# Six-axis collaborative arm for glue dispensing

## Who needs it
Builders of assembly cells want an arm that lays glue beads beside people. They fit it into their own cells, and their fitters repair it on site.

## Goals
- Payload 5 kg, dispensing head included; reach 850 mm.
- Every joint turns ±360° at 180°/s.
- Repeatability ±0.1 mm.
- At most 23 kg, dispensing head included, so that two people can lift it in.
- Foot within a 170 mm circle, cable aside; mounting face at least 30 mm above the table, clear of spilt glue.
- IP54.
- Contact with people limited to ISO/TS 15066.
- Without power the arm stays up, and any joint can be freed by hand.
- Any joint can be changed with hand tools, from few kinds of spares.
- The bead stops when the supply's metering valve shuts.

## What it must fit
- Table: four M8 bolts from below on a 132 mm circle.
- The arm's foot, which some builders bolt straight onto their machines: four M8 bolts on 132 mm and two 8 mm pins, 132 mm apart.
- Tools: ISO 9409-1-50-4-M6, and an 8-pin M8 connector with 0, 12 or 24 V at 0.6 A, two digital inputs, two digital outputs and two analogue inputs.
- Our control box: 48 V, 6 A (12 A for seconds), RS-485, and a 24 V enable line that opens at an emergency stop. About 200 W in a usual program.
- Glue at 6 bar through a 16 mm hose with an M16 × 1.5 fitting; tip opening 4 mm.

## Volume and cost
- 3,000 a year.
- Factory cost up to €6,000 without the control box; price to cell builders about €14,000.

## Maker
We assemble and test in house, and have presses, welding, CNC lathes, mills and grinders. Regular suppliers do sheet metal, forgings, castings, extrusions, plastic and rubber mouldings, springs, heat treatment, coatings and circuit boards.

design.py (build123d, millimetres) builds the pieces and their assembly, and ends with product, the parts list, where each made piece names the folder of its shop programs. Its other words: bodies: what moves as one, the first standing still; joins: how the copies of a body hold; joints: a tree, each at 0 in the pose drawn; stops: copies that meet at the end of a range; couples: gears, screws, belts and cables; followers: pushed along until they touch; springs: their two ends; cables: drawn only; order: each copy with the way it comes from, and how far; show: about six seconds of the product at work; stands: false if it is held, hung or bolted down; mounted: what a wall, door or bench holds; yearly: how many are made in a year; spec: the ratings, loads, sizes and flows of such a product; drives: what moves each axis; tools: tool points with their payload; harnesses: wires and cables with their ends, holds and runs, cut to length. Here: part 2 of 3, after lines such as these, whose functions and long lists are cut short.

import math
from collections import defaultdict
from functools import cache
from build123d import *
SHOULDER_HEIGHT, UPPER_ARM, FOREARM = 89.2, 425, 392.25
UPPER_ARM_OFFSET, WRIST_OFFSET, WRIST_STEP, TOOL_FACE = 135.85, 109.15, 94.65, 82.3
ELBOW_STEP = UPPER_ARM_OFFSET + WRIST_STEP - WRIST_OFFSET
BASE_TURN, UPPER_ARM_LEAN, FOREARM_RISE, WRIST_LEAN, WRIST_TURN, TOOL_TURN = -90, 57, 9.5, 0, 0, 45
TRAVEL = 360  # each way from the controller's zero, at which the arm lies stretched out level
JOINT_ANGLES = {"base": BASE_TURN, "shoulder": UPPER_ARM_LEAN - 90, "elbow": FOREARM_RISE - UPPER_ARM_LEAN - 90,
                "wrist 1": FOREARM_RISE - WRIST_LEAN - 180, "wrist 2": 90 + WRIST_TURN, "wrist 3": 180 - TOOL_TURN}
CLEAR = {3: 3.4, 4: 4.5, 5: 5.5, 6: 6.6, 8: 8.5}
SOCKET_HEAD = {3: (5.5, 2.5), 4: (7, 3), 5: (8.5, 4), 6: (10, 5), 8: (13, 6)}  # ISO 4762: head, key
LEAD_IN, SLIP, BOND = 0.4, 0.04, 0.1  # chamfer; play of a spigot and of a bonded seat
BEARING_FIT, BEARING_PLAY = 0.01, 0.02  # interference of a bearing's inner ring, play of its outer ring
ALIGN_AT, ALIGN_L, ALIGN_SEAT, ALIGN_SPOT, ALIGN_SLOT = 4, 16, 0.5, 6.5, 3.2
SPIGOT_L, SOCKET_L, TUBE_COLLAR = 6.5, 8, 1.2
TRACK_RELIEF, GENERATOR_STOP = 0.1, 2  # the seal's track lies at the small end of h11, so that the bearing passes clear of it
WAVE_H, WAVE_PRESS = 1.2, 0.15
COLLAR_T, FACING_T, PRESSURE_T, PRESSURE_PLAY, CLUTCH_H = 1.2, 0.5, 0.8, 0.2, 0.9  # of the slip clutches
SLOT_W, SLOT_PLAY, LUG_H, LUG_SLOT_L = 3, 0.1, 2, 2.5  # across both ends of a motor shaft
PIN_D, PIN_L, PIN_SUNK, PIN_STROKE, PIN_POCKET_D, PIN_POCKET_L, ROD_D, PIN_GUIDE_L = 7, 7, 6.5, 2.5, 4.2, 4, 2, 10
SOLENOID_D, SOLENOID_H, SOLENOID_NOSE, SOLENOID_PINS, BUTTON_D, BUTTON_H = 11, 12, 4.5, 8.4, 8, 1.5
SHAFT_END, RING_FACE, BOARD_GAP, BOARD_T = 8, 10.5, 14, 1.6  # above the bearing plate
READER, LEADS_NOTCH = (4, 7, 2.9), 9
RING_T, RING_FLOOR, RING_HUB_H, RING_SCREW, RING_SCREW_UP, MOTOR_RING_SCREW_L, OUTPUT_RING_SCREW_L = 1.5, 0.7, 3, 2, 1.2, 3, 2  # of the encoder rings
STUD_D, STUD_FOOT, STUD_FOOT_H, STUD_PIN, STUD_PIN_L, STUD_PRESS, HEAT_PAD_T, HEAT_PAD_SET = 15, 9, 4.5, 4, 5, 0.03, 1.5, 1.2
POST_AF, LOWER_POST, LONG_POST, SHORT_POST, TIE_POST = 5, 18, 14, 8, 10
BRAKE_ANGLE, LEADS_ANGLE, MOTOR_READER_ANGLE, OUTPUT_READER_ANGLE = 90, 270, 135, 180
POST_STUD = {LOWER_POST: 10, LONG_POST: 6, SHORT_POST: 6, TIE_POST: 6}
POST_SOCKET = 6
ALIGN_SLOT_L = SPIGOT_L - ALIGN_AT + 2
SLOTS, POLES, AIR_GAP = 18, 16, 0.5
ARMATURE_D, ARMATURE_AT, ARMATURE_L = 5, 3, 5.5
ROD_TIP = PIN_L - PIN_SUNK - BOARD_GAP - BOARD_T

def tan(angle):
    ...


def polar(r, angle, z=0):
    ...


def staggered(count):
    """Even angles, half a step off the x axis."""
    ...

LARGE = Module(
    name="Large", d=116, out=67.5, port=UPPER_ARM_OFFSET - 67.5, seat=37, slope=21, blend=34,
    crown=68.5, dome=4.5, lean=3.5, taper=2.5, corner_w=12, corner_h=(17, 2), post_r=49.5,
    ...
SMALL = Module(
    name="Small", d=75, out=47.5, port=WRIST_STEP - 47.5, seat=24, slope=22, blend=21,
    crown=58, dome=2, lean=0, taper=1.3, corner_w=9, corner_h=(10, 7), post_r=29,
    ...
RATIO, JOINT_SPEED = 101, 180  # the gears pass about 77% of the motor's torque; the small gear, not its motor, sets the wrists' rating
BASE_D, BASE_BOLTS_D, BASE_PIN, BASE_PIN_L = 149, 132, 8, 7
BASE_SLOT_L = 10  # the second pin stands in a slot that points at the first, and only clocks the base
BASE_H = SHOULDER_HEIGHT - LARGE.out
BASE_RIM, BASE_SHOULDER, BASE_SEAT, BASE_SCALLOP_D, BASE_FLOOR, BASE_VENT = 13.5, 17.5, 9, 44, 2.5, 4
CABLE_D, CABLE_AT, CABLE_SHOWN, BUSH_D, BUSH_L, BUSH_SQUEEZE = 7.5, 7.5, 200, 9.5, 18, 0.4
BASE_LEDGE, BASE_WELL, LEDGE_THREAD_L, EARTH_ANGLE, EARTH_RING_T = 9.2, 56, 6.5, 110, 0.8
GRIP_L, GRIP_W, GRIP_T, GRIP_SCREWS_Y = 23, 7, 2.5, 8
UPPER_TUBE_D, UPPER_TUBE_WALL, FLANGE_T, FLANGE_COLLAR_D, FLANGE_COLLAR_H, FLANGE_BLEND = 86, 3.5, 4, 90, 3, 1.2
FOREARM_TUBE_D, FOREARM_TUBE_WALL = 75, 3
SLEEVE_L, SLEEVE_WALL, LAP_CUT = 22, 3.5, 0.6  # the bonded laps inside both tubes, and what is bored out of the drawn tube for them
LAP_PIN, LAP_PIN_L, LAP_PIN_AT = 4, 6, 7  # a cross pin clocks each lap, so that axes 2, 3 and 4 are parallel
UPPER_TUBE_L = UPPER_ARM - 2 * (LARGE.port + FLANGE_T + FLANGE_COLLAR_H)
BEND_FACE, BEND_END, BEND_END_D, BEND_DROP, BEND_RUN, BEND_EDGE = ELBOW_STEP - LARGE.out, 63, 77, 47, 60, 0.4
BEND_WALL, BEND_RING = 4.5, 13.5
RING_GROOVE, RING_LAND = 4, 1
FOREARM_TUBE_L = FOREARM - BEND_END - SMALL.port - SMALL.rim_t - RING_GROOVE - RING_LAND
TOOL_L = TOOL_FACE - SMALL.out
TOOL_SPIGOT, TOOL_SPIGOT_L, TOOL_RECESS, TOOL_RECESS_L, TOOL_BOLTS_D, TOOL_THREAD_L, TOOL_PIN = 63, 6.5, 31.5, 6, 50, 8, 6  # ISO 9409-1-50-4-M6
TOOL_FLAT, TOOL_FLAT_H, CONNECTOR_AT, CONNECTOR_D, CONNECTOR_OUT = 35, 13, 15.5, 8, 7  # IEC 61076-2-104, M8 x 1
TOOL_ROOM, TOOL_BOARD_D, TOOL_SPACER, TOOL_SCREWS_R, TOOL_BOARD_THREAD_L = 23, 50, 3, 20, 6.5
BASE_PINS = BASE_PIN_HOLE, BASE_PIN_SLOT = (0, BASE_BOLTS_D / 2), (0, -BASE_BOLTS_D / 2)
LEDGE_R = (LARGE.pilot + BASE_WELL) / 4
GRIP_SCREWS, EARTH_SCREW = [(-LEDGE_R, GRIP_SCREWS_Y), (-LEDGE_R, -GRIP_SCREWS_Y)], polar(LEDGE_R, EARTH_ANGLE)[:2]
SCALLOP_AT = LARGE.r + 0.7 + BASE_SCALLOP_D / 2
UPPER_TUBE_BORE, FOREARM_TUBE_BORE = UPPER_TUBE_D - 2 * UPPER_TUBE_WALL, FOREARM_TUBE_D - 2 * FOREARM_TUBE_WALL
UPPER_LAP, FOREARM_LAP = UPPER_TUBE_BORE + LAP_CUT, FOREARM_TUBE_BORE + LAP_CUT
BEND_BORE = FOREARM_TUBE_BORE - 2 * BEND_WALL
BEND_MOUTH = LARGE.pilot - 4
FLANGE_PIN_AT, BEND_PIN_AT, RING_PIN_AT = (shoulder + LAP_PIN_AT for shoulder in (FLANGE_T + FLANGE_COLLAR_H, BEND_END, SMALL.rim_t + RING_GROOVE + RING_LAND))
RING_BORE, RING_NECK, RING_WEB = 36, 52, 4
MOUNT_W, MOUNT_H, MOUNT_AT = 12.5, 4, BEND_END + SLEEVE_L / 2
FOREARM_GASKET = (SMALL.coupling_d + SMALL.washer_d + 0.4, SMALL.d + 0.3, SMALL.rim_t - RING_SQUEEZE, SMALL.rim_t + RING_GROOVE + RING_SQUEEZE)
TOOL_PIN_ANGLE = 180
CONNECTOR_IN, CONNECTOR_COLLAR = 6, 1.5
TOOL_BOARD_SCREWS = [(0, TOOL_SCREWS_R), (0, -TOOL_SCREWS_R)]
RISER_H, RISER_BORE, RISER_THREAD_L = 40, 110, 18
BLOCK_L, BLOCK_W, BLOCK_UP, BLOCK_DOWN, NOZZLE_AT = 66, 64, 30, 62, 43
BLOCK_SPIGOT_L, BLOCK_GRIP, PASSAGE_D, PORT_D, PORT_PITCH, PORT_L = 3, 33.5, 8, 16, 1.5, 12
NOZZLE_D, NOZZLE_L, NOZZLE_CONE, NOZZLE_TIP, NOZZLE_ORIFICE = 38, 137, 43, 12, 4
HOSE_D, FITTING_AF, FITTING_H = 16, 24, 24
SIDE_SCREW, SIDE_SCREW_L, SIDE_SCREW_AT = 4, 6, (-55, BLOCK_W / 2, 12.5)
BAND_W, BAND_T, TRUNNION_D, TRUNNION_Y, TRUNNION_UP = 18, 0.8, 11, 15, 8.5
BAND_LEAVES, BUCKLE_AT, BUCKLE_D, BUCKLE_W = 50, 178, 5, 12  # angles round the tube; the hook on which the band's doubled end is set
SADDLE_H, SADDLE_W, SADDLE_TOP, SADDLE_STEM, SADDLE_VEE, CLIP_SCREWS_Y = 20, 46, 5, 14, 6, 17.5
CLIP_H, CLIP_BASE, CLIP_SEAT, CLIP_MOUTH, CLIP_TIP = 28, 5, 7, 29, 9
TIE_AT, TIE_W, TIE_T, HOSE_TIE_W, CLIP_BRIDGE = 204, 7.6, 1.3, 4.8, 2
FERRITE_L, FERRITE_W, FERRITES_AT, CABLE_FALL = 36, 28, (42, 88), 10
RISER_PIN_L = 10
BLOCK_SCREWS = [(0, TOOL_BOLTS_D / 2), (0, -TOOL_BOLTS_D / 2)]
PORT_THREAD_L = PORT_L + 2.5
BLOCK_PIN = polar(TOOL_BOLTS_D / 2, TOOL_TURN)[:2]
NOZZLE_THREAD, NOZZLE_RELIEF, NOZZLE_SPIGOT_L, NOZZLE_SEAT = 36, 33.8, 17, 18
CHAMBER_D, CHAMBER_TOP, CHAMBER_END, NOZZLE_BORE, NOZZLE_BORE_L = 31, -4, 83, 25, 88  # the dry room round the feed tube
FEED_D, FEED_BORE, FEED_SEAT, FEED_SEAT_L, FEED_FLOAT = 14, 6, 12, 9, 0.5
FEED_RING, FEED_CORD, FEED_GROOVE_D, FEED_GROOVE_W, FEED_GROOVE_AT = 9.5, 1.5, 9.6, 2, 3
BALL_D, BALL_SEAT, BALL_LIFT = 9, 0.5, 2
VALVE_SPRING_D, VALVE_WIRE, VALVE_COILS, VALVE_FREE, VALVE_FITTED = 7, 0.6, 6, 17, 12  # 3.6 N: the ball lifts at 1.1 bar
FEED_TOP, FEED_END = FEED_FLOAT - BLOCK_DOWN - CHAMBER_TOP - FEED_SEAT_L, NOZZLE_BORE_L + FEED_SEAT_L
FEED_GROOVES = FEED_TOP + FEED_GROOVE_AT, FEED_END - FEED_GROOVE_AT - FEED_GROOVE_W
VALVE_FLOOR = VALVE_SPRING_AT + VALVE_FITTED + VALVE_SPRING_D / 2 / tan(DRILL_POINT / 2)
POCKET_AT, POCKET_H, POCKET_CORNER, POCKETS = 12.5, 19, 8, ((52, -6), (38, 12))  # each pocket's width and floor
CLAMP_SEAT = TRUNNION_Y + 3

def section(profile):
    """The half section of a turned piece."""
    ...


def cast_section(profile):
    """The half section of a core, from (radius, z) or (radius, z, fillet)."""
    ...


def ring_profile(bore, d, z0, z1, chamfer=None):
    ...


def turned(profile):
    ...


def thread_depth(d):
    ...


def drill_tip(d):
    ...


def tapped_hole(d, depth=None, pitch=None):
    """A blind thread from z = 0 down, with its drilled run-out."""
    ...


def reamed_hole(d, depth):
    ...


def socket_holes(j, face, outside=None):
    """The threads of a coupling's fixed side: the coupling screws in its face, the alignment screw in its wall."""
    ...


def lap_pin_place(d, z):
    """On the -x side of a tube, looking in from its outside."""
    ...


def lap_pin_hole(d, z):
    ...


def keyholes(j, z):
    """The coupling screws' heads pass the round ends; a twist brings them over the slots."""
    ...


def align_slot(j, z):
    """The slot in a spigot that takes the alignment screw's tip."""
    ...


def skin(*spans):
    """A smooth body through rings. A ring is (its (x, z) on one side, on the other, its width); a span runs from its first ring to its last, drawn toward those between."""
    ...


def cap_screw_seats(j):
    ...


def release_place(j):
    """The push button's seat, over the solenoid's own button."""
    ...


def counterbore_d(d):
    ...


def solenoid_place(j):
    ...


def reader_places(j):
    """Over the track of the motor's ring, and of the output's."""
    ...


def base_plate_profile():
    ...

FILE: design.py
def make_base_plate():
    with BuildPart() as piece:
        revolve(section(base_plate_profile()), Axis.Z)
        with BuildSketch(Plane.XY.offset(BASE_SEAT)):  # seats of the bolts
            with PolarLocations(SCALLOP_AT, 4, 45):
                Circle(BASE_SCALLOP_D / 2)
        extrude(amount=BASE_H, mode=Mode.SUBTRACT)
        with PolarLocations(BASE_BOLTS_D / 2, 4, 45):
            Hole(CLEAR[8] / 2)
        add(Pos(BASE_PIN_HOLE) * Rot(180, 0, 0) * reamed_hole(BASE_PIN, BASE_PIN_L), mode=Mode.SUBTRACT)
        with BuildSketch():  # the second pin's slot
            with Locations(BASE_PIN_SLOT):
                SlotOverall(BASE_SLOT_L, BASE_PIN, rotation=90)
        extrude(amount=BASE_PIN_L, mode=Mode.SUBTRACT)
        with Locations(*BASE_PINS):  # vents of the pin holes
            Hole(BASE_VENT / 2)
        add(socket_holes(LARGE, Pos(0, 0, BASE_H), BASE_D / 2), mode=Mode.SUBTRACT)
        add([Pos(*at, BASE_LEDGE) * tapped_hole(3, LEDGE_THREAD_L) for at in (*GRIP_SCREWS, EARTH_SCREW)], mode=Mode.SUBTRACT)
        with BuildSketch(Plane.YZ):  # way of the arm cable, open along the ledge
            with Locations((0, CABLE_AT)):
                Circle(BUSH_D / 2)
        extrude(amount=-BASE_D, mode=Mode.SUBTRACT)
    return piece.part


def arm_tube_profile(d, bore, length):
    lap, deep, c = bore + LAP_CUT, SLEEVE_L + 1, LEAD_IN
    return [(lap, 0, c), (d, 0, c), (d, length, c), (lap, length, c), (lap, length - deep), (bore, length - deep - 1), (bore, deep + 1), (lap, deep)]


def arm_tube(d, bore, length):
    with BuildPart() as piece:
        revolve(section(arm_tube_profile(d, bore, length)), Axis.Z)
        add([lap_pin_hole(d, z) for z in (LAP_PIN_AT, length - LAP_PIN_AT)], mode=Mode.SUBTRACT)
    return piece.part


def make_upper_tube():
    return arm_tube(UPPER_TUBE_D, UPPER_TUBE_BORE, UPPER_TUBE_L)


def tube_flange_profile():
    spigot, sleeve, collar = LARGE.pilot - SLIP, UPPER_LAP - BOND, FLANGE_T + FLANGE_COLLAR_H
    bore = UPPER_TUBE_BORE - 2 * SLEEVE_WALL
    return [(bore, -SPIGOT_L, 1), (spigot, -SPIGOT_L, LEAD_IN), (spigot, 0), (LARGE.d, 0, 0.3), (LARGE.d, FLANGE_T, 0.8), (FLANGE_COLLAR_D, FLANGE_T, FLANGE_BLEND),
            (FLANGE_COLLAR_D, collar, FLANGE_BLEND), (sleeve, collar), (sleeve, collar + SLEEVE_L, 1), (bore, collar + SLEEVE_L, 1)]


def make_tube_flange():
    with BuildPart() as piece:
        revolve(section(tube_flange_profile()), Axis.Z)
        with Locations(*[polar(LARGE.coupling_d / 2, angle) for angle in LARGE.coupling_angles]):
            Hole(CLEAR[LARGE.screw] / 2)
        extrude(align_slot(LARGE, -SPIGOT_L), ALIGN_SLOT_L, mode=Mode.SUBTRACT)
        add(lap_pin_hole(UPPER_TUBE_D, FLANGE_PIN_AT), mode=Mode.SUBTRACT)
    return piece.part


def bend_body(r, end_r):
    """A quarter turn that narrows from the elbow joint to the forearm."""
    drop = BEND_FACE - BEND_DROP
    return skin([((-r, BEND_FACE), (r, BEND_FACE), 2 * r), ((-r, drop + LARGE.r - r), (r, BEND_FACE - 9), 2 * r),
                 ((BEND_END - BEND_RUN, -end_r), (r, end_r), 2 * end_r), ((BEND_END, -end_r), (BEND_END, end_r), 2 * end_r)])


@cache
def bend_room(prints=1):
    """The cored inside, which runs on past both ends."""
    with BuildPart() as room:
        add(bend_body(LARGE.r - BEND_WALL, BEND_END_D / 2 - BEND_WALL))
        split(bisect_by=Plane.XY.offset(BEND_FACE - BEND_RING), keep=Keep.BOTTOM)
        split(bisect_by=Plane.YZ.offset(BEND_END - BEND_WALL - 1), keep=Keep.BOTTOM)
        with BuildSketch(Plane.XY.offset(BEND_FACE - BEND_RING - 1)):
            Circle(BEND_MOUTH / 2)
        extrude(amount=BEND_RING + 1 + prints)
        with BuildSketch(Plane.YZ.offset(BEND_END / 2)):
            Circle(BEND_BORE / 2)
        extrude(amount=BEND_END / 2 + SLEEVE_L + prints)
    return room.part


def edge_break(d, size):
    """What a chamfer takes off the rim of a round face at z = 0."""
    return turned([(d - 4 * size, size), (d + 2 * size, size), (d + 2 * size, -2 * size)])


def make_elbow_bend():
    sleeve, face, c = FOREARM_LAP - BOND, Pos(0, 0, BEND_FACE), LEAD_IN
    with BuildPart() as piece:
        add(bend_body(LARGE.r, BEND_END_D / 2))
        add(Rot(0, 90, 0) * turned([(0, BEND_END), (sleeve, BEND_END), (sleeve, BEND_END + SLEEVE_L, c), (0, BEND_END + SLEEVE_L)]))
        add(bend_room(), mode=Mode.SUBTRACT)
        add(face * turned([(0, c), (LARGE.pilot + 4 * c, c), (LARGE.pilot, -c), (LARGE.pilot, -SOCKET_L), (0, -SOCKET_L)]), mode=Mode.SUBTRACT)
        add([face * edge_break(LARGE.d, BEND_EDGE), Pos(BEND_END, 0, 0) * Rot(0, 90, 0) * edge_break(BEND_END_D, BEND_EDGE)], mode=Mode.SUBTRACT)
        add(socket_holes(LARGE, face), mode=Mode.SUBTRACT)
        add(Rot(0, 90, 0) * lap_pin_hole(FOREARM_TUBE_D, BEND_PIN_AT), mode=Mode.SUBTRACT)
    return piece.part


def make_forearm_tube():
    return arm_tube(FOREARM_TUBE_D, FOREARM_TUBE_BORE, FOREARM_TUBE_L)


def forearm_ring_profile():
    """The heads of wrist 1's coupling screws lie in its groove."""
    j, sleeve, room = SMALL, FOREARM_LAP - BOND, FOREARM_TUBE_BORE - 2 * SLEEVE_WALL
    groove = j.rim_t + RING_GROOVE
    end = groove + RING_LAND + SLEEVE_L
    return [(RING_BORE, -SPIGOT_L, 0.5), (j.pilot - SLIP, -SPIGOT_L, LEAD_IN), (j.pilot - SLIP, 0), (j.d, 0, 0.3), (j.d, j.rim_t), (RING_NECK, j.rim_t), (RING_NECK, groove),
            (j.d, groove), (j.d, groove + RING_LAND), (sleeve, groove + RING_LAND), (sleeve, end, 1), (room, end, 0.5), (room, groove + RING_WEB), (RING_BORE, groove + RING_WEB, 1)]


def make_forearm_ring():
    with BuildPart() as piece:
        revolve(section(forearm_ring_profile()), Axis.Z)
        extrude(keyholes(SMALL, 0), SMALL.rim_t, mode=Mode.SUBTRACT)
        extrude(align_slot(SMALL, -SPIGOT_L), ALIGN_SLOT_L, mode=Mode.SUBTRACT)
        add(lap_pin_hole(FOREARM_TUBE_D, RING_PIN_AT), mode=Mode.SUBTRACT)
    return piece.part


def make_forearm_gasket():
    return turned(ring_profile(*FOREARM_GASKET))


def tool_flange_profile():
    shoulder, spigot = TOOL_SPIGOT_L - TOOL_L, TOOL_SPIGOT - 0.02
    return [(0, TOOL_RECESS_L - TOOL_L), (TOOL_RECESS, TOOL_RECESS_L - TOOL_L), (TOOL_RECESS, -TOOL_L, 0.5), (spigot, -TOOL_L, 0.5), (spigot, shoulder),
            (SMALL.d, shoulder, 1), (SMALL.d, 0, 0.5), (SMALL.pilot, 0, LEAD_IN), (SMALL.pilot, -TOOL_ROOM), (0, -TOOL_ROOM)]


def make_tool_flange():
    def on_face(angle):
        return Pos(polar(TOOL_BOLTS_D / 2, angle, -TOOL_L)) * Rot(180, 0, 0)

    with BuildPart() as piece:
        revolve(section(tool_flange_profile()), Axis.Z)
        add([on_face(angle) * tapped_hole(6, TOOL_THREAD_L) for angle in staggered(4)], mode=Mode.SUBTRACT)
        add(on_face(TOOL_PIN_ANGLE) * reamed_hole(TOOL_PIN, TOOL_PIN), mode=Mode.SUBTRACT)
        add(socket_holes(SMALL, Pos()), mode=Mode.SUBTRACT)
        add([Pos(*at, -TOOL_ROOM) * tapped_hole(3, TOOL_BOARD_THREAD_L) for at in TOOL_BOARD_SCREWS], mode=Mode.SUBTRACT)
        with Locations((-TOOL_FLAT, 0, -CONNECTOR_AT)):
            Box(10, SMALL.d, TOOL_FLAT_H, align=(Align.MAX, Align.CENTER, Align.CENTER), mode=Mode.SUBTRACT)
            Cylinder(CONNECTOR_D / 2, 24, rotation=(0, 90, 0), mode=Mode.SUBTRACT)
    return piece.part


# ================================================================ riser, nozzle head and saddle
def riser_profile():
    return ring_profile(RISER_BORE, BASE_D, 0, RISER_H, 0.5)


def make_riser():
    with BuildPart() as piece:
        revolve(section(riser_profile()), Axis.Z)
        add([Pos(polar(BASE_BOLTS_D / 2, angle, RISER_H)) * tapped_hole(8, RISER_THREAD_L) for angle in staggered(4)], mode=Mode.SUBTRACT)
        add([Pos(*at, RISER_H) * reamed_hole(BASE_PIN, RISER_PIN_L) for at in BASE_PINS], mode=Mode.SUBTRACT)
        # Threads for the table's bolts
        add([Pos(polar(BASE_BOLTS_D / 2, angle + 45)) * Rot(180, 0, 0) * tapped_hole(8, RISER_THREAD_L) for angle in staggered(4)], mode=Mode.SUBTRACT)
    return piece.part


def make_nozzle_block():
    """z runs out from the tool face; x points to the hose."""
    with BuildPart() as piece:
        with Locations((-BLOCK_DOWN, 0, 0)):
            Box(BLOCK_DOWN + BLOCK_UP, BLOCK_W, BLOCK_L, align=(Align.MIN, Align.CENTER, Align.MIN))
        revolve(section([(0, 0), (TOOL_RECESS - SLIP, 0), (TOOL_RECESS - SLIP, -BLOCK_SPIGOT_L, LEAD_IN), (0, -BLOCK_SPIGOT_L)]), Axis.Z)  # ISO 9409-1-50-4-M6
        with Locations(*[(*at, BLOCK_L) for at in BLOCK_SCREWS]):
            CounterBoreHole(CLEAR[6] / 2, counterbore_d(6) / 2, BLOCK_L - BLOCK_GRIP)
        add(Pos(BLOCK_PIN) * Rot(180, 0, 0) * reamed_hole(TOOL_PIN, TOOL_PIN + 0.5), mode=Mode.SUBTRACT)
        core, tapped, seat = NOZZLE_THREAD - PORT_PITCH, PORT_THREAD_L - BLOCK_DOWN, NOZZLE_SEAT - BLOCK_DOWN
        chamber = turned([(0, -BLOCK_DOWN), (NOZZLE_THREAD, -BLOCK_DOWN), (NOZZLE_THREAD, tapped), (core, tapped), (core, seat), (CHAMBER_D, seat), (CHAMBER_D, CHAMBER_TOP), (0, CHAMBER_TOP)])
        feed_seat = turned([(0, CHAMBER_TOP), (FEED_SEAT + 2, CHAMBER_TOP), (FEED_SEAT, CHAMBER_TOP + 1), (FEED_SEAT, CHAMBER_TOP + FEED_SEAT_L), (0, CHAMBER_TOP + FEED_SEAT_L)])
        with Locations(Pos(0, 0, NOZZLE_AT) * Rot(0, 90, 0)):  # the nozzle's thread, the chamber, the feed tube's seat and the fitting's thread
            add([chamber, feed_seat, Pos(0, 0, BLOCK_UP) * tapped_hole(PORT_D, PORT_THREAD_L, PORT_PITCH)], mode=Mode.SUBTRACT)
            Hole(FEED_BORE / 2)
        with Locations(Pos(SIDE_SCREW_AT) * Rot(-90, 0, 0)):
            Hole(SIDE_SCREW / 2, BLOCK_W / 2)
        for width, floor in POCKETS:  # they lighten the head from below
            with BuildSketch(Plane.YZ.offset(floor)):
                with Locations((0, POCKET_AT)):
                    RectangleRounded(width, POCKET_H, POCKET_CORNER)
            extrude(amount=-BLOCK_DOWN - floor, mode=Mode.SUBTRACT)
    return piece.part


def chamber_point():
    """Of the drilled cone on which the feed tube's shoulder stands."""
    return NOZZLE_BORE_L + drill_tip(FEED_D)


def nozzle_profile():
    nose = NOZZLE_THREAD - PORT_PITCH - 0.2
    return [(CHAMBER_D, -NOZZLE_SPIGOT_L), (nose, -NOZZLE_SPIGOT_L, 0.2), (nose, -PORT_L), (NOZZLE_THREAD, 1 - PORT_L), (NOZZLE_THREAD, -3), (NOZZLE_RELIEF, -3), (NOZZLE_RELIEF, 0),
            (NOZZLE_D, 0), (NOZZLE_D, NOZZLE_L - NOZZLE_CONE), (NOZZLE_TIP, NOZZLE_L), (NOZZLE_ORIFICE, NOZZLE_L), (NOZZLE_ORIFICE, VALVE_FLOOR - drill_tip(NOZZLE_ORIFICE)),
            (FEED_SEAT, VALVE_FLOOR - drill_tip(FEED_SEAT)), (FEED_SEAT, chamber_point() - drill_tip(FEED_SEAT)), (NOZZLE_BORE, chamber_point() - drill_tip(NOZZLE_BORE)),
            (NOZZLE_BORE, CHAMBER_END), (CHAMBER_D, CHAMBER_END - 3)]


def make_nozzle():
    return turned(nozzle_profile())


def feed_tube_profile():
    """It takes the glue through the head in a bore too narrow to keep air, and ends in the ball's seat."""
    spigot, (upper, lower) = FEED_SEAT - 0.1, FEED_GROOVES

    def groove(z):
        return [(spigot, z), (FEED_GROOVE_D, z), (FEED_GROOVE_D, z + FEED_GROOVE_W), (spigot, z + FEED_GROOVE_W)]

    return [(FEED_BORE, FEED_TOP, BALL_SEAT), (spigot, FEED_TOP, LEAD_IN), *groove(upper), (spigot, FEED_TOP + FEED_SEAT_L), (FEED_D, FEED_TOP + FEED_SEAT_L),
            (FEED_D, NOZZLE_BORE_L), (spigot, NOZZLE_BORE_L), *groove(lower), (spigot, FEED_END, LEAD_IN), (FEED_BORE, FEED_END, BALL_SEAT)]


def make_feed_tube():
    return turned(feed_tube_profile())


def make_valve_spring():
    return turned(ring_profile(VALVE_SPRING_D - 2 * VALVE_WIRE, VALVE_SPRING_D, 0, VALVE_FITTED))


def saddle_outline():
    """(y, z) of the T section. The shallow vee of its foot sits on either tube."""
    stem, under = SADDLE_STEM / 2, SADDLE_H - SADDLE_TOP
    half = [(stem, -stem * tan(SADDLE_VEE)), (stem, under - 2), (stem + 2, under), (SADDLE_W / 2, under), (SADDLE_W / 2, SADDLE_H)]
    return [(0, 0), *half, *[(-y, z) for y, z in reversed(half)]]


def make_saddle():
    with BuildPart() as piece:
        with BuildSketch(Plane.YZ):
            Polygon(*saddle_outline(), align=None)
        extrude(amount=BAND_W / 2, both=True)
        with Locations(Pos(0, 0, TRUNNION_UP) * Rot(90, 0, 0)):
            Hole(CLEAR[6] / 2)
        with GridLocations(0, 2 * CLIP_SCREWS_Y, 1, 2):
            Hole(2)
    return piece.part


# ================================================================ bought parts
def hexagon(across_flats, z):
    with BuildSketch(Plane.XY.offset(z)) as sketch:
        RegularPolygon(across_flats / 2, 6, major_radius=False)
    return sketch.sketch


def make_socket_screw(d, length):
    head, key = SOCKET_HEAD[d]
    with BuildPart() as piece:
        revolve(section([(0, -length), (d, -length, 0.1 * d), (d, 0), (head, 0), (head, d, 0.1 * d), (0, d)]), Axis.Z)
        extrude(hexagon(key, d), -0.55 * d, mode=Mode.SUBTRACT)
    return piece.part


def make_button_screw(length, d=3):
    head, height = 1.9 * d, 0.55 * d
    with BuildPart() as piece:
        revolve(section([(0, -length), (d, -length, 0.35), (d, 0), (head, 0), (head, 0.1 * d), (0.8 * head, height * 2 / 3), (head / 2, height), (0, height)]), Axis.Z)
        extrude(hexagon((d + 1) / 2, height), -height * 2 / 3, mode=Mode.SUBTRACT)
    return piece.part


def make_ring_screw(length):
    with BuildPart() as piece:
        revolve(section([(0, -length), (RING_SCREW, -length, 0.25), (RING_SCREW, 0), (0, 0)]), Axis.Z)  # ISO 4026
        extrude(hexagon(0.9, 0), -0.8, mode=Mode.SUBTRACT)
    return piece.part


def make_valve_ball():
    with BuildPart() as piece:
        Sphere(BALL_D / 2)
    return piece.part


def make_coupling_screw(j):
    """DIN 6900: a hexagon screw with a captive washer."""
    tip = j.washer_t - j.coupling_l
    with BuildPart() as piece:
        revolve(section([(0, tip), (j.screw, tip, 0.4), (j.screw, 0), (j.washer_d, 0), (j.washer_d, j.washer_t), (0, j.washer_t)]), Axis.Z)
        extrude(hexagon(j.hex_af, j.washer_t), j.hex_h)
    return piece.part


def make_post(length):
    with BuildPart() as piece:
        extrude(hexagon(POST_AF, 0), length)
        revolve(section([(0, 0), (3, 0), (3, -POST_STUD[length], 0.35), (0, -POST_STUD[length])]), Axis.Z)
        with Locations((0, 0, length)):
            Hole(1.5, POST_SOCKET)
    return piece.part


def make_dowel(d, length):
    return turned([(0, 0), (d, 0, 0.6), (d, length, 0.6), (0, length)])


def screw_circle(d, count, hole, z):
    with BuildSketch(Plane.XY.offset(z)) as sketch:
        with PolarLocations(d / 2, count, staggered(count)[0]):
            Circle(hole / 2)
    return sketch.sketch


def raceway(j, play):
    z, half = j.gear_back - (j.outer_ring_l + j.hat_t) / 2, j.screw - 0.5
    return [(j.race_d + play, z - half), (j.race_d + 2 * half + play, z), (j.race_d + play, z + half)]


def make_flexspline(j):
    bore, wall, mouth, teeth_end = j.teeth_d - 2, j.teeth_d - 1, j.gear_face + 0.5, j.gear_face + j.spline_t
    with BuildPart() as piece:
        revolve(section([(bore, mouth), (j.teeth_d, mouth), (j.teeth_d, teeth_end), (wall, teeth_end + 1), (wall, j.gear_back - 1.5), (j.race_d, j.gear_back - 1.5),
                         (j.race_d, j.gear_back - j.hat_t), (j.gear_d - 0.02, j.gear_back - j.hat_t), (j.gear_d - 0.02, j.gear_back, 0.3), (j.race_d, j.gear_back),
                         (j.race_d - 2, j.gear_back - 1), (bore, j.gear_back - 1)]), Axis.Z)
        extrude(screw_circle(j.outer_d, j.outer_screws, CLEAR[j.screw], j.gear_back), -j.hat_t, mode=Mode.SUBTRACT)
    return piece.part


def make_gear_outer_ring(j):
    front, back = j.gear_back - j.outer_ring_l, j.gear_back - j.hat_t
    with BuildPart() as piece:
        revolve(section([(j.gear_d - 0.02, back), (j.gear_d - 0.02, front, 0.3), (j.race_d + 0.06, front), *raceway(j, 0.06), (j.race_d + 0.06, back)]), Axis.Z)
        extrude(screw_circle(j.outer_d, j.outer_screws, CLEAR[j.screw], front), j.outer_ring_l, mode=Mode.SUBTRACT)
    return piece.part


def make_gear_inner_ring(j):
    front, back = j.gear_face + j.spline_t, j.gear_back - j.hat_t - 1
    with BuildPart() as piece:
        revolve(section([(j.teeth_d + 2, back), (j.teeth_d + 2, front), (j.race_d, front, 0.3), *raceway(j, 0), (j.race_d, back)]), Axis.Z)
        extrude(screw_circle(j.inner_d, j.inner_screws, j.screw, front), thread_depth(j.screw), mode=Mode.SUBTRACT)
    return piece.part

def make_circular_spline(j):
    with BuildPart() as piece:
        revolve(section(ring_profile(j.teeth_d + 0.2, j.gear_pilot - 0.02, j.gear_face, j.gear_face + j.spline_t, LEAD_IN)), Axis.Z)
        extrude(screw_circle(j.inner_d, j.inner_screws, CLEAR[j.screw], j.gear_face), j.spline_t, mode=Mode.SUBTRACT)
    return piece.part


def make_wave_generator(j):
    """Its hub is bonded on the shaft, stops on its end and is driven by two lugs. Its hardened nose is the track of the output flange's seal."""
    front, back, d = j.gear_face + 1, j.gear_face + j.spline_t + 0.5, j.teeth_d - 2.1
    nose, stop = j.gear_face - j.seal_w, j.shaft_start
    with BuildPart() as piece:
        revolve(section([(j.generator_bore, stop), (j.shaft_bore, stop), (j.shaft_bore, nose), (j.journal, nose, 0.6), (j.journal, front),
                         (d - 8, front), (d - 8, front + 1), (d - 3, front + 1), (d - 3, front), (d, front, 0.3), (d, back, 0.3),
                         (j.journal + 6, back), (j.journal + 6, j.generator_top), (j.generator_bore, j.generator_top, LEAD_IN)]), Axis.Z)
        with BuildSketch(Plane.XY.offset(stop)):
            Rectangle(SLOT_W - SLOT_PLAY, j.journal)
            Circle(j.shaft_bore / 2, mode=Mode.SUBTRACT)
        extrude(amount=LUG_H)
    return piece.part


def ball_track(bore, d, w, play, inset):
    land, crest = bore + 0.32 * (d - bore) + play, bore + 0.7 * (d - bore) + play
    return [(land, inset), (land, 0.25 * w), (crest, 0.4 * w), (crest, 0.6 * w), (land, 0.75 * w), (land, w - inset)]


def make_bearing_inner(bore, d, w):
    return turned([(bore, w, 0.3), (bore, 0, 0.3), *ball_track(bore, d, w, 0, 0)])


def make_bearing_outer(bore, d, w):
    shield = d - 3.5
    return turned([*reversed(ball_track(bore, d, w, 0.06, 0.2)), (shield, 0.2), (shield, 0), (d, 0, 0.3), (d, w, 0.3), (shield, w), (shield, w - 0.2)])


def make_shaft_seal(j):
    w, lip = j.seal_w, j.journal - 2 * TRACK_RELIEF
    return turned([(j.journal + 1, w), (j.seal_d, w, 0.3), (j.seal_d, 0), (j.seal_d - 2, 0), (j.seal_d - 2, w - 1), (j.journal + 2.4, w - 1),
                   (j.journal + 1.6, 0.4), (lip, 0.4), (lip, 1.2)])


def make_o_ring(bore, cord):
    with BuildPart() as piece:
        Torus((bore + cord) / 2, cord / 2)
    return piece.part


def wave_spring(bore, d, waves, thickness, height):
    """Its crests reach a little into what they press."""
    middle = (height - thickness) / 2
    rims = [Edge.make_spline([polar(across / 2, angle, middle + (middle + WAVE_PRESS) * math.cos(math.radians(waves * angle))) for angle in range(0, 360, 60 // waves)], periodic=True)
            for across in (bore, d)]
    with BuildPart() as piece:
        add(Solid.extrude(Face.make_surface_from_curves(*rims), (0, 0, thickness)))
    return piece.part


def make_preload_spring(j):
    return wave_spring(j.bearing_d - 4.5, j.bearing_d - 0.8, 4, j.wave_t, WAVE_H)


def make_clutch_spring(j):
    return wave_spring(j.journal + 0.3, j.facing_d, j.clutch_waves, j.clutch_t, CLUTCH_H)


def make_clutch_facing(j):
    return turned(ring_profile(j.journal + 0.5, j.facing_d, 0, FACING_T))


def make_stator(j):
    bore, yoke = j.stator_bore / 2, j.stator_d / 2 - 3
    with BuildPart() as piece:
        revolve(section(ring_profile(j.stator_bore, j.stator_d - BOND, j.stack_at, j.stack_top, 0.3)), Axis.Z)
        with BuildSketch(Plane.XY.offset(j.stack_at - j.coil_h)):  # the coils' end turns
            with PolarLocations((bore + 1 + yoke) / 2, SLOTS, LEADS_ANGLE):
                Trapezoid(2 * yoke * tan(180 / SLOTS) - 1, yoke - bore - 1, 90 - 180 / SLOTS, rotation=90)
        extrude(amount=j.stack_l + 2 * j.coil_h)
    return piece.part


def make_rotor(j):
    r = j.stator_bore / 2 - AIR_GAP
    with BuildPart() as piece:
        revolve(section(ring_profile(j.shaft_d, 2 * r, j.stack_at, j.stack_top, LEAD_IN)), Axis.Z)
        with BuildSketch(Plane.XY.offset(j.stack_at)):  # gaps between the magnets
            with PolarLocations(r, POLES):
                Rectangle(4, 0.8)
        extrude(amount=j.stack_l, mode=Mode.SUBTRACT)
    return piece.part


def ring_threads(j):
    """The set screw's thread in the motor's ring, and in the output's: (inner radius, outer radius, z)."""
    return ((j.nut_d - SLIP) / 2, j.motor_ring / 2, j.nut_at + RING_SCREW_UP), (j.ring_seat / 2, j.ring_hub / 2, j.ring_face + RING_SCREW_UP)


def encoder_ring(profile, screw):
    _, outer, z = screw
    with BuildPart() as piece:
        revolve(section(profile), Axis.Z)
        with BuildSketch(Plane.YZ):
            with Locations((0, z)):
                Circle(RING_SCREW / 2)
        extrude(amount=-outer - 1, mode=Mode.SUBTRACT)
    return piece.part


def make_motor_encoder_ring(j):
    """Its floor lies on the shaft's end."""
    skirt, floor, bore = j.thread_at, j.shaft_end + RING_FLOOR, j.shaft_bore + 0.5
    return encoder_ring([(j.nut_d, skirt, 0.3), (j.motor_ring, skirt), (j.motor_ring, j.ring_face), (j.output_ring + 2, j.ring_face), (j.output_ring + 2, floor),
                         (bore, floor), (bore, j.shaft_end), (j.nut_d, j.shaft_end)], ring_threads(j)[0])


def make_output_encoder_ring(j):
    bore, foot, top = j.ring_seat + BEARING_FIT, j.ring_face - RING_T, j.ring_face + RING_HUB_H
    return encoder_ring([(bore, foot, 0.1), (j.output_ring, foot), (j.output_ring, j.ring_face), (j.ring_hub, j.ring_face), (j.ring_hub, top), (bore, top)], ring_threads(j)[1])


def make_heat_pad():
    return turned(ring_profile(0, STUD_D, 0, HEAT_PAD_T))


def make_encoder_reader():
    with BuildPart() as piece:
        Box(*READER, align=(Align.CENTER, Align.CENTER, Align.MAX))
    return piece.part


def make_solenoid():
    guide, room, top = ROD_D + 0.1, ARMATURE_D + 0.1, ARMATURE_AT + ARMATURE_L + PIN_STROKE
    with BuildPart() as piece:
        revolve(section([(guide, -BOARD_T), (SOLENOID_NOSE, -BOARD_T, 0.3), (SOLENOID_NOSE, 0), (SOLENOID_D, 0), (SOLENOID_D, SOLENOID_H, 0.5), (guide, SOLENOID_H),
                         (guide, top), (room, top), (room, ARMATURE_AT - 0.2), (guide, ARMATURE_AT - 0.2)]), Axis.Z)
        with GridLocations(SOLENOID_PINS, 0, 2, 1):
            Cylinder(0.45, 3, align=(Align.CENTER, Align.CENTER, Align.MAX))
    return piece.part


def make_plunger():
    """Its rod pushes the brake pin down out of the star's way; a finger on its button does the same."""
    top, tail = ARMATURE_AT + ARMATURE_L, SOLENOID_H + 0.5
    return turned([(0, ROD_TIP), (ROD_D, ROD_TIP, 0.3), (ROD_D, ARMATURE_AT), (ARMATURE_D, ARMATURE_AT), (ARMATURE_D, top), (ROD_D, top), (ROD_D, tail),
                   (BUTTON_D, tail), (BUTTON_D, tail + BUTTON_H, LEAD_IN), (0, tail + BUTTON_H)])


def make_tool_connector():
    d, out = CONNECTOR_D, CONNECTOR_OUT
    with BuildPart() as piece:
        revolve(section([(0, -CONNECTOR_IN), (d, -CONNECTOR_IN, 0.5), (d, 0), (d + 2, 0), (d + 2, CONNECTOR_COLLAR), (d, CONNECTOR_COLLAR), (d, out, 0.4),
                         (d - 2, out), (d - 2, 2), (0, 2)]), Axis.Z)
        with BuildSketch(Plane.XY.offset(2)):
            with Locations((0, 0), *[polar(1.9, angle) for angle in staggered(7)]):
                Circle(0.3)
        extrude(amount=4)
    return piece.part


def make_connector_cap():
    r, out = CONNECTOR_D / 2, CONNECTOR_OUT
    with BuildPart() as piece:
        revolve(cast_section([(r, CONNECTOR_COLLAR), (r + 1.25, CONNECTOR_COLLAR), (r + 1.25, out + 4, r), (0, out + 4), (0, out + 1.5), (r, out + 1.5)]), Axis.Z)
    return piece.part


def make_board_spacer():
    return turned(ring_profile(3.2, 6, 0, TOOL_SPACER))


def make_cable_bush():
    d, lip = BUSH_D + BUSH_SQUEEZE, BUSH_D + 2.5
    return turned([(CABLE_D, -BUSH_L), (d, -BUSH_L, 0.5), (d, 0), (lip, 0), (lip, 3, 1), (CABLE_D, 3)])


def make_cord_grip():
    with BuildPart() as piece:
        with BuildSketch():
            SlotOverall(GRIP_L, GRIP_W, rotation=90)
            with GridLocations(0, 2 * GRIP_SCREWS_Y, 1, 2):
                Circle(CLEAR[3] / 2, mode=Mode.SUBTRACT)
        extrude(amount=GRIP_T)
    return piece.part


def make_ferrite():
    with BuildPart() as piece:
        Box(FERRITE_W, FERRITE_W, FERRITE_L)
        chamfer(piece.edges().filter_by(Axis.Z), 5)
        fillet(piece.edges().filter_by(Plane.XY), 1.5)
        with Locations(*[(0, -FERRITE_W / 2, side * FERRITE_L / 4) for side in (1, -1)]):  # latches
            Box(8, 2, 6)
        Hole(CABLE_D / 2)
    return piece.part


def make_hose_fitting():
    with BuildPart() as piece:
        revolve(section([(0, -PORT_L), (PORT_D, -PORT_L, 1), (PORT_D, 0), (FITTING_AF - 2, 0), (FITTING_AF - 2, 4), (HOSE_D + 3, 5), (HOSE_D + 3, FITTING_H, 1),
                         (0, FITTING_H)]), Axis.Z)
        extrude(hexagon(FITTING_AF, 9), 10)
        Cylinder(PASSAGE_D / 2, 3 * FITTING_H, mode=Mode.SUBTRACT)
    return piece.part


def saddle_at(d):
    """From the tube's axis to the root of the saddle's vee."""
    return d / 2 / math.cos(math.radians(SADDLE_VEE))


def make_band_clamp(d):
    """A band with a trunnion at each end, one plain and one tapped; x runs along the tube."""
    r, z = d / 2, saddle_at(d) + TRUNNION_UP
    with BuildPart() as piece:
        with BuildSketch(Plane.YZ):
            Circle(r + BAND_T)
            Polygon((0, 0), polar(d, BAND_LEAVES + 2)[:2], polar(d, 178 - BAND_LEAVES)[:2], align=None, mode=Mode.SUBTRACT)
            SlotArc(Edge.make_circle(r + 1.25 * BAND_T, start_angle=190 - BAND_LEAVES, end_angle=BUCKLE_AT + 10), 2 * BAND_T)
            for side in (1, -1):
                foot, eye = Vector(polar(r + BAND_T / 2, 90 - side * (90 - BAND_LEAVES))), Vector(side * (TRUNNION_Y + TRUNNION_D / 2 - 1), z - 2)
                SlotCenterPoint((foot + eye) / 2, eye, BAND_T + 0.2)
                with Locations((side * TRUNNION_Y, z)):
                    Circle(TRUNNION_D / 2)
            Circle(r, mode=Mode.SUBTRACT)
        extrude(amount=BAND_W / 2, both=True)
        with BuildSketch(Plane.YZ):
            with Locations(polar(r + 2 * BAND_T, BUCKLE_AT)):
                Circle(BUCKLE_D / 2)
            Circle(r + BAND_T / 2, mode=Mode.SUBTRACT)
        extrude(amount=BUCKLE_W / 2, both=True)
        with Locations(Pos(0, 0, z) * Rot(90, 0, 0)):
            add(turned([(0, -d), (6, -d), (6, 0), (CLEAR[6], 0), (CLEAR[6], CLAMP_SEAT), (counterbore_d(6), CLAMP_SEAT), (counterbore_d(6), d), (0, d)]), mode=Mode.SUBTRACT)
    return piece.part


def hose_loop(thickness):
    """Round the hose, and under a bridge in the clip's trough."""
    with BuildSketch(Plane.YZ) as sketch:
        with Locations((0, CLIP_BASE + (HOSE_D - CLIP_BRIDGE) / 2)):
            SlotCenterToCenter(CLIP_BRIDGE, HOSE_D + 2 * thickness, rotation=90)
            SlotCenterToCenter(CLIP_BRIDGE, HOSE_D, rotation=90, mode=Mode.SUBTRACT)
    return sketch.sketch


def make_hose_tie():
    with BuildPart() as piece:
        extrude(hose_loop(TIE_T), HOSE_TIE_W / 2, both=True)
        with Locations((0, 0, CLIP_BASE + HOSE_D + 0.2)):
            Box(HOSE_TIE_W + 3, 7, 5.5, align=(Align.CENTER, Align.CENTER, Align.MIN))
    return piece.part


def make_hose_clip():
    with BuildPart() as piece:
        with BuildSketch(Plane.YZ) as sketch:
            Rectangle(SADDLE_W, CLIP_H, align=(Align.CENTER, Align.MIN))
            with Locations((0, CLIP_BASE + CLIP_MOUTH)):
                SlotOverall(2 * CLIP_MOUTH, CLIP_MOUTH, rotation=90, mode=Mode.SUBTRACT)
            fillet(sketch.vertices().group_by(Axis.Y)[-1], 3)
        extrude(amount=BAND_W / 2 - 1, both=True)
        with BuildSketch(Plane.XZ):  # the horns taper, and have eyes for a strap
            Polygon((1 - BAND_W / 2, 0), (BAND_W / 2 - 1, 0), (CLIP_TIP / 2, CLIP_H), (-CLIP_TIP / 2, CLIP_H), align=None)
            with Locations((0, CLIP_H - 6)):
                Rectangle(5, 6, mode=Mode.SUBTRACT)
        extrude(amount=SADDLE_W, both=True, mode=Mode.INTERSECT)
        extrude(hose_loop(TIE_T + 0.3), HOSE_TIE_W / 2 + 0.2, both=True, mode=Mode.SUBTRACT)
        add(Pos(0, SADDLE_W / 2, CLIP_H / 2) * Rot(-90, 0, 0) * turned([(0, -0.5), (4, -0.5), (4, 3), (7, 3), (7, 5, 0.5), (0, 5)]))  # the strap's button
        with Locations(*[(0, side * CLIP_SCREWS_Y, CLIP_H) for side in (1, -1)]):
            CounterBoreHole(CLEAR[4] / 2, counterbore_d(4) / 2, CLIP_H - CLIP_SEAT)
    return piece.part


def make_tie_mount():
    """Its adhesive foam follows the bore of the elbow bend."""
    with BuildPart() as piece:
        with BuildSketch(Plane.YZ):
            with Locations((0, MOUNT_H / 2 - BEND_BORE / 2)):
                Trapezoid(MOUNT_W + 1, MOUNT_H, 50)
            Circle(BEND_BORE / 2, mode=Mode.INTERSECT)
        extrude(amount=MOUNT_W / 2, both=True)
        with Locations((0, 0, 0.6 * MOUNT_H - BEND_BORE / 2)):
            Box(3, MOUNT_W, 1.4, mode=Mode.SUBTRACT)
    return piece.part


def make_cable_tie():
    with BuildPart() as piece:
        revolve(section(ring_profile(FOREARM_TUBE_D, FOREARM_TUBE_D + 2 * TIE_T, -TIE_W / 2, TIE_W / 2)), Axis.Z)
        with Locations((FOREARM_TUBE_D / 2 + 0.5, 0, 0)):
            Box(7, 10, TIE_W + 4, align=(Align.MIN, Align.CENTER, Align.CENTER))
    return piece.part


# ================================================================ frames: each joint's housing, and its output
def spun(angle):
    return Rot(0, 0, angle)


def lifted(z):
    return Pos(0, 0, z)


FLIP = Rot(180, 0, 0)
BASE = lifted(RISER_H)
OUTPUT_1 = BASE * lifted(SHOULDER_HEIGHT)
HOUSING_1 = OUTPUT_1 * spun(BASE_TURN)
OUTPUT_2 = HOUSING_1 * LARGE.port_face * lifted(LARGE.out)
HOUSING_2 = OUTPUT_2 * spun(UPPER_ARM_LEAN)
HOUSING_3 = HOUSING_2 * Pos(UPPER_ARM, 0, 0) * spun(180)
OUTPUT_3 = HOUSING_3 * spun(90 - UPPER_ARM_LEAN + FOREARM_RISE)
BEND = OUTPUT_3 * lifted(-ELBOW_STEP)
HOUSING_4 = BEND * Pos(FOREARM, 0, 0) * Rot(0, 180, 0)
OUTPUT_4 = HOUSING_4 * spun(90 + FOREARM_RISE - WRIST_LEAN)
HOUSING_5 = OUTPUT_4 * lifted(-SMALL.out) * SMALL.port_face.inverse()
OUTPUT_5 = HOUSING_5 * spun(90 + WRIST_TURN)
HOUSING_6 = OUTPUT_5 * lifted(-SMALL.out) * SMALL.port_face.inverse()
OUTPUT_6 = HOUSING_6 * spun(180 - TOOL_TURN)
TOOL = OUTPUT_6 * lifted(-SMALL.out)
CONNECTOR = TOOL * Pos(-TOOL_FLAT, 0, -CONNECTOR_AT) * Rot(0, -90, 0)
BLOCK = HOUSING_6 * lifted(-TOOL_FACE) * FLIP
FITTING = BLOCK * Pos(BLOCK_UP, 0, NOZZLE_AT) * Rot(0, 90, 0)
NOZZLE = BLOCK * Pos(-BLOCK_DOWN, 0, NOZZLE_AT) * Rot(0, -90, 0)
BUSH = BASE * Pos(-BASE_D / 2, 0, CABLE_AT) * Rot(0, -90, 0)
CABLE = BUSH * lifted(10) * Rot(0, -CABLE_FALL, 0)


def point(frame, x=0, y=0, z=0):
    return [round(v, 3) for v in (frame * Pos(x, y, z)).position]


def way(frame, x=0, y=0, z=1):
    return [round(v, 6) for v in (frame * Pos(x, y, z)).position - frame.position]


# ================================================================ what goes where
places, bodies = defaultdict(list), defaultdict(list, base=[])
joins, joints, couples, followers, stops, springs, drives, order, closing = ([] for _ in range(9))


def copies(piece, body, frames):
    """Puts copies of a piece on a body, and gives their names."""
    names = [f"{piece}-{len(places[piece]) + k + 1}" for k in range(len(frames))]
    places[piece] += frames
    bodies[body] += names
    return names


def one(piece, body, frame):
    return copies(piece, body, [frame])[0]


def step(names, side=None, travel=60, **more):
    return {"put": [names] if isinstance(names, str) else names, **({"from": side, "travel": travel} if side else {}), **more}


def fit_module(name, j, housing_at, output_at, fixed, turning, housing_moves=False):
    """Places one joint module, and gives the steps that build it aside. Its housing is on the body "fixed", its output on "turning"."""
    size, far = j.name, 1.5 * j.d
    rotor_body, star_body, pin_body, plunger_body = (f"{name} {part}" for part in ("rotor", "brake star", "brake pin", "plunger"))
    up, down = way(housing_at), way(housing_at, z=-1)

    def at(z=0):
        return housing_at * lifted(z)

    case = one(f"{size} housing", fixed, at())
    stator = one(f"{size} stator", fixed, at())
    shaft = one(f"{size} motor shaft", rotor_body, at())
    rotor = one(f"{size} rotor", rotor_body, at())
    inners = copies(f"{size} bearing inner", rotor_body, [at(j.front_bearing), at(j.rear_bearing)])
    outers = copies(f"{size} bearing outer", fixed, [at(j.front_bearing), at(j.rear_bearing)])
    preload = one(f"{size} preload spring", fixed, at(j.rear_bearing + j.bearing_w))
    plate = one(f"{size} bearing plate", fixed, at())
    lower_posts = copies("Board post", fixed, [at(j.plate_at + j.plate_t) * spun(angle) * Pos(j.post_r, 0) * spun(30) for angle in j.posts])
    tie_post = one("Tie post", fixed, at(j.plate_top) * Pos(j.tie_r, 0) * spun(30))
    studs = copies("Heat stud", fixed, [at(j.plate_top) * Pos(place) for place in j.studs])
    heat_pads = copies("Heat pad", fixed, [at(j.board_at - HEAT_PAD_SET) * Pos(place) for place in j.studs])
    motor_seal = one(f"{size} shaft seal", fixed, at(j.seal_floor - j.seal_w))
    o_ring = one(f"{size} O-ring", fixed, at(j.gear_back + j.groove_h / 2))
    flexspline = one(f"{size} flexspline", fixed, at())
    gear = [flexspline, one(f"{size} gear outer ring", fixed, at()), one(f"{size} gear inner ring", turning, output_at), one(f"{size} circular spline", turning, output_at)]
    generator = one(f"{size} wave generator", rotor_body, at())
    gear_screws = copies(f"{size} gear screw", fixed, [at(j.gear_back - j.outer_ring_l) * Pos(polar(j.outer_d / 2, angle)) * FLIP for angle in staggered(j.outer_screws)])
    flange = one(f"{size} output flange", turning, output_at)
    flange_seal = one(f"{size} shaft seal", turning, output_at * lifted(j.gear_face - 0.5) * FLIP)
    tube = one(f"{size} wire tube", turning, output_at)
    flange_screws = copies(f"{size} output screw", turning, [output_at * Pos(polar(j.inner_d / 2, angle, j.spigot_end + j.screw)) * FLIP for angle in staggered(j.inner_screws)])
    flat_ring, slide_ring = one(f"{size} flat ring", fixed, at()), one(f"{size} slide ring", fixed, at())
    pin_at = at(j.plate_top - PIN_SUNK) * solenoid_place(j)
    pin_guide, spring, pin = one(f"{size} brake guide", fixed, pin_at), one("Brake spring", fixed, pin_at), one("Brake pin", pin_body, pin_at)
    collar, star = one(f"{size} brake collar", rotor_body, at()), one(f"{size} brake star", star_body, at(j.star_at))
    facings = copies(f"{size} clutch facing", rotor_body, [at(j.star_at - FACING_T), at(j.star_top)])
    pressure, nut = one(f"{size} pressure plate", rotor_body, at(j.pressure_at)), one(f"{size} clutch nut", rotor_body, at(j.nut_at))
    clutch_spring = one(f"{size} clutch spring", rotor_body, at(j.nut_at - CLUTCH_H))
    motor_ring, output_ring = one(f"{size} motor encoder ring", rotor_body, at()), one(f"{size} output encoder ring", turning, at())
    ring_screws = [one(f"{kind} ring screw", body, at(z) * Pos(-inner - length, 0) * Rot(0, -90, 0))
                   for kind, body, length, (inner, _, z) in zip(("Motor", "Output"), (rotor_body, turning), (MOTOR_RING_SCREW_L, OUTPUT_RING_SCREW_L), ring_threads(j))]
    board, guide = one(f"{size} drive board", fixed, at(j.board_at)), one(f"{size} wire guide", fixed, at(j.board_top))
    tube_bearing = [one(f"{size} tube bearing inner", turning, at(j.board_top)), one(f"{size} tube bearing outer", fixed, at(j.board_top))]
    readers = [one(f"{kind} encoder reader", fixed, at(j.board_at) * place) for kind, place in zip(("Motor", "Output"), reader_places(j))]
    solenoid, plunger = one("Brake solenoid", fixed, at(j.board_top) * solenoid_place(j)), one("Solenoid plunger", plunger_body, at(j.board_top) * solenoid_place(j))
    upper_posts = [one("Long cap post" if post == LONG_POST else "Short cap post", fixed, at(j.board_top) * spun(angle) * Pos(j.post_r, 0) * spun(30)) for angle, post in j.posts.items()]
    gasket, lid = one(f"{size} cap gasket", fixed, housing_at * j.cap_seat), one(f"{size} cap", fixed, at())
    cap_button = one("Cap button", fixed, housing_at * release_place(j))
    cap_screws = copies("Cap screw", fixed, [housing_at * Pos(seat) for seat in cap_screw_seats(j)])

    joins.extend([*[[piece, case, "glue"] for piece in (stator, outers[0])], *[[piece, shaft, "glue"] for piece in (rotor, collar, generator)],
                  [facings[0], collar, "glue"], [facings[1], pressure, "glue"], [cap_button, lid, "glue"],
                  [tube, flange, "glue"], [pin_guide, plate, "glue"], [tube_bearing[1], guide, "press"], [guide, board, "stake"],
                  *[[stud, plate, "press"] for stud in studs], *[[pad, stud, "glue"] for pad, stud in zip(heat_pads, studs)],
                  *[[piece, shaft, "press"] for piece in inners], [motor_seal, case, "press"], [flange_seal, flange, "press"],
                  [flat_ring, slide_ring, "press"],  # it grips by its own stretch
                  *[[piece, board, "solder"] for piece in (*readers, solenoid)]])
    parent, child = (turning, fixed) if housing_moves else (fixed, turning)
    joints.extend([{"name": name, "type": "hinge", "on": parent, "moves": child, "at": point(housing_at), "axis": up,
                    "range": [-TRAVEL - JOINT_ANGLES[name], TRAVEL - JOINT_ANGLES[name]]},
                   {"name": rotor_body, "type": "hinge", "on": fixed, "moves": rotor_body, "at": point(housing_at), "axis": down if housing_moves else up},
                   # Two dry facings drive the star, so that it slips when the pin catches it at speed. Large: 2 x 0.35 x 145 N x 19.4 mm = 2.0 Nm; small: 43 N x 9.9 mm, 0.3 Nm.
                   # That is 200 and 30 Nm at the joint. A quarter less still holds the rated 116 and 14 Nm; a quarter more stays under the gears' momentary 369 and 70 Nm.
                   {"name": f"{name} slip clutch", "type": "hinge", "on": rotor_body, "moves": star_body, "at": point(housing_at, z=j.star_at), "axis": up, "holds_by": [facings[1], star]},
                   {"name": f"{name} brake", "type": "slide", "on": fixed, "moves": plunger_body, "at": point(pin_at), "axis": up, "range": [0, PIN_STROKE]},
                   {"name": pin_body, "type": "slide", "on": fixed, "moves": pin_body, "at": point(pin_at), "axis": up, "range": [0, PIN_STROKE]}])
    followers.append({"joint": pin_body, "between": [pin, plunger], "toward": 1})
    couples.append({"follows": rotor_body, "drive": name, "ratio": RATIO, "between": [generator, flexspline if housing_moves else gear[3]], "unit": True})
    stops.extend([{"joint": pin_body, "at": 0, "between": [pin, plate]}, {"joint": f"{name} brake", "at": PIN_STROKE, "between": [plunger, solenoid]}])
    springs.append({"copy": spring, "from": [fixed, point(pin_at)], "to": [pin_body, point(pin_at, z=PIN_POCKET_L)]})
    drives.extend([{"joint": name, "by": [stator, rotor], "rated": j.rated, "peak": j.peak, "speed": JOINT_SPEED, "brake": True},
                   {"joint": f"{name} brake", "by": [solenoid, plunger], "rated": 2, "peak": 4, "speed": 100}])
    closing.extend([step(flat_ring, up, 8), step(gasket, up), {"group": f"{name} cap", "steps": [step(lid), step(cap_button, up, 20)]},
                    step(f"@{name} cap", up), step(cap_screws, up, 25)])
    return {"group": name, "steps": [
        step(case), step(stator, up, far),
        {"group": f"{name} shaft", "steps": [step(shaft), step(rotor, up, far), step([inners[0], outers[0]], down, far), step([inners[1], outers[1]], up)]},
        step(f"@{name} shaft", up, far), step(preload, up),
        {"group": f"{name} plate", "steps": [step(plate), step([pin_guide, tie_post], up)]}, step(f"@{name} plate", up), step(lower_posts, up),
        step(motor_seal, down), step(o_ring, down), step(gear, down), step(gear_screws, down),
        step(generator, down),  # slid home on retaining compound, which holds it against the gear's thrust
        {"group": f"{name} output", "steps": [step(flange), step(flange_seal, up), step(tube, down, far)]},
        step(f"@{name} output", down, far), step(flange_screws, down), step(slide_ring, down, 20),
        {"group": f"{name} pressure plate", "steps": [step(pressure), step(facings[1], down)]},
        *[step(piece, up) for piece in (spring, pin, collar, facings[0], star, f"@{name} pressure plate", clutch_spring, nut, motor_ring, output_ring, *studs, *heat_pads)],
        step(ring_screws, way(housing_at, -1, 0, 0), 10),
        {"group": f"{name} guide", "steps": [step(guide), step(tube_bearing, down)]},
        {"group": f"{name} board", "steps": [step(board), step(readers, down), step([solenoid, plunger], up), step(f"@{name} guide", up)]},
        step(f"@{name} board", up), step(upper_posts, up)]}


def couple(j, face, body, comes, from_socket=False):
    """The steps of a keyhole coupling: its screws, the twist that seats what comes, and the alignment screw."""
    screws = copies(f"{j.name} coupling screw", body, [face * spun(angle) * Pos(j.coupling_d / 2, 0, j.rim_t) * spun(30) for angle in j.coupling_angles])
    sign = -1 if from_socket else 1
    twist = step(comes, way(face, z=sign), 30, turn={"at": point(face), "axis": way(face), "angle": -sign * j.twist})
    return step(screws, way(face), 20), twist, align(j, face, body)


def align(j, face, body):
    return step(one("Alignment screw", body, face * Pos(j.r - ALIGN_SEAT, 0, -ALIGN_AT) * Rot(0, 90, 0)), way(face, 1, 0, 0), 20)


def screw_on(face, screws):
    """A tube flange's screws come in beside the tube, five on each side."""
    half = len(screws) // 2
    return [step(some, path=[way(face, z=20), way(face, 0, side * 100, 0)]) for side, some in ((1, screws[:half]), (-1, screws[half:]))]


def pin_laps(tube, body, d, length):
    """A tube's two cross pins go in before the glue sets."""
    frame = places[tube][0]
    pins = copies("Lap pin", body, [frame * lap_pin_place(d, z) for z in (LAP_PIN_AT, length - LAP_PIN_AT)])
    joins.extend([pin, f"{tube}-1", "press"] for pin in pins)
    return step(pins, way(frame, -1, 0, 0), 20)


def fit_holder(frame, body, tube, d, clamp):
    """A hose clip on a saddle, which a band clamp draws onto the tube."""
    seat = frame * lifted(saddle_at(d))
    band, saddle, clip = one(clamp, body, frame), one("Saddle", body, seat), one("Hose clip", body, seat * lifted(SADDLE_H))
    bolt = one("Clamp screw", body, seat * Pos(0, -CLAMP_SEAT, TRUNNION_UP) * Rot(90, 0, 0))
    screws = copies("Clip screw", body, [seat * Pos(0, side * CLIP_SCREWS_Y, SADDLE_H + CLIP_SEAT) for side in (1, -1)])
    joins.append([band, tube, "clamp"])
    return [step(band, in_place="opened"), step(saddle, way(frame)), step(bolt, way(frame, 0, -1, 0), 42), step(clip, way(frame)), step(screws, way(frame))]


UP = [0, 0, 1]
MODULES = [("base", LARGE, HOUSING_1, OUTPUT_1, "shoulder", "base", True), ("shoulder", LARGE, HOUSING_2, OUTPUT_2, "upper arm", "shoulder", True),
           ("elbow", LARGE, HOUSING_3, OUTPUT_3, "upper arm", "forearm"), ("wrist 1", SMALL, HOUSING_4, OUTPUT_4, "forearm", "wrist link 1"),
           ("wrist 2", SMALL, HOUSING_5, OUTPUT_5, "wrist link 1", "wrist link 2"), ("wrist 3", SMALL, HOUSING_6, OUTPUT_6, "wrist link 2", "tool")]
module = {row[0]: fit_module(*row) for row in MODULES}

# Riser, base plate, base and shoulder joints
base_pins = copies("Base pin", "base", [Pos(*at, RISER_H - RISER_PIN_L) for at in BASE_PINS])
order += [step(one("Riser", "base", Pos())), step(base_pins, UP), step(one("Base plate", "base", BASE), UP),
          step(copies("Base bolt", "base", [BASE * Pos(polar(BASE_BOLTS_D / 2, angle, BASE_SEAT)) for angle in staggered(4)]), UP),
          step(one("Cable bush", "base", BUSH), way(BUSH), 22), step(one("Cord grip", "base", BASE * Pos(-LEDGE_R, 0, BASE_LEDGE)), UP),
          step(copies("Cord grip screw", "base", [BASE * Pos(*at, BASE_LEDGE + GRIP_T) for at in GRIP_SCREWS]), UP),
          step(one("Earth screw", "base", BASE * Pos(*EARTH_SCREW, BASE_LEDGE + EARTH_RING_T)), UP)]
joins += [*[[pin, "Riser-1", "press"] for pin in base_pins], ["Cable bush-1", "Base plate-1", "press"]]
order += [module["base"], *couple(LARGE, BASE * lifted(BASE_H), "base", "@base")]
order += [module["shoulder"], *couple(LARGE, HOUSING_1 * LARGE.port_face, "shoulder", "@shoulder")]

# Upper tube and elbow joint
tube_ends = [HOUSING_2 * LARGE.port_face, HOUSING_3 * LARGE.port_face]
tube_flanges = copies("Tube flange", "upper arm", tube_ends)
tube_screws = [copies("Tube screw", "upper arm", [end * Pos(polar(LARGE.coupling_d / 2, angle, FLANGE_T)) for angle in LARGE.coupling_angles]) for end in tube_ends]
upper_tube = one("Upper tube", "upper arm", tube_ends[0] * lifted(FLANGE_T + FLANGE_COLLAR_H))
joins += [[flange, upper_tube, "glue"] for flange in tube_flanges]
order += [{"group": "upper tube", "steps": [step(upper_tube), *[step(flange, way(end, z=-1)) for flange, end in zip(tube_flanges, tube_ends)],
                                            pin_laps("Upper tube", "upper arm", UPPER_TUBE_D, UPPER_TUBE_L)]},
          step("@upper tube", way(tube_ends[0])), *screw_on(tube_ends[0], tube_screws[0]), align(LARGE, tube_ends[0], "upper arm"),
          module["elbow"], step("@elbow", way(tube_ends[0])), *screw_on(tube_ends[1], tube_screws[1]), align(LARGE, tube_ends[1], "upper arm")]

# Forearm
wrist_face = HOUSING_4 * SMALL.port_face
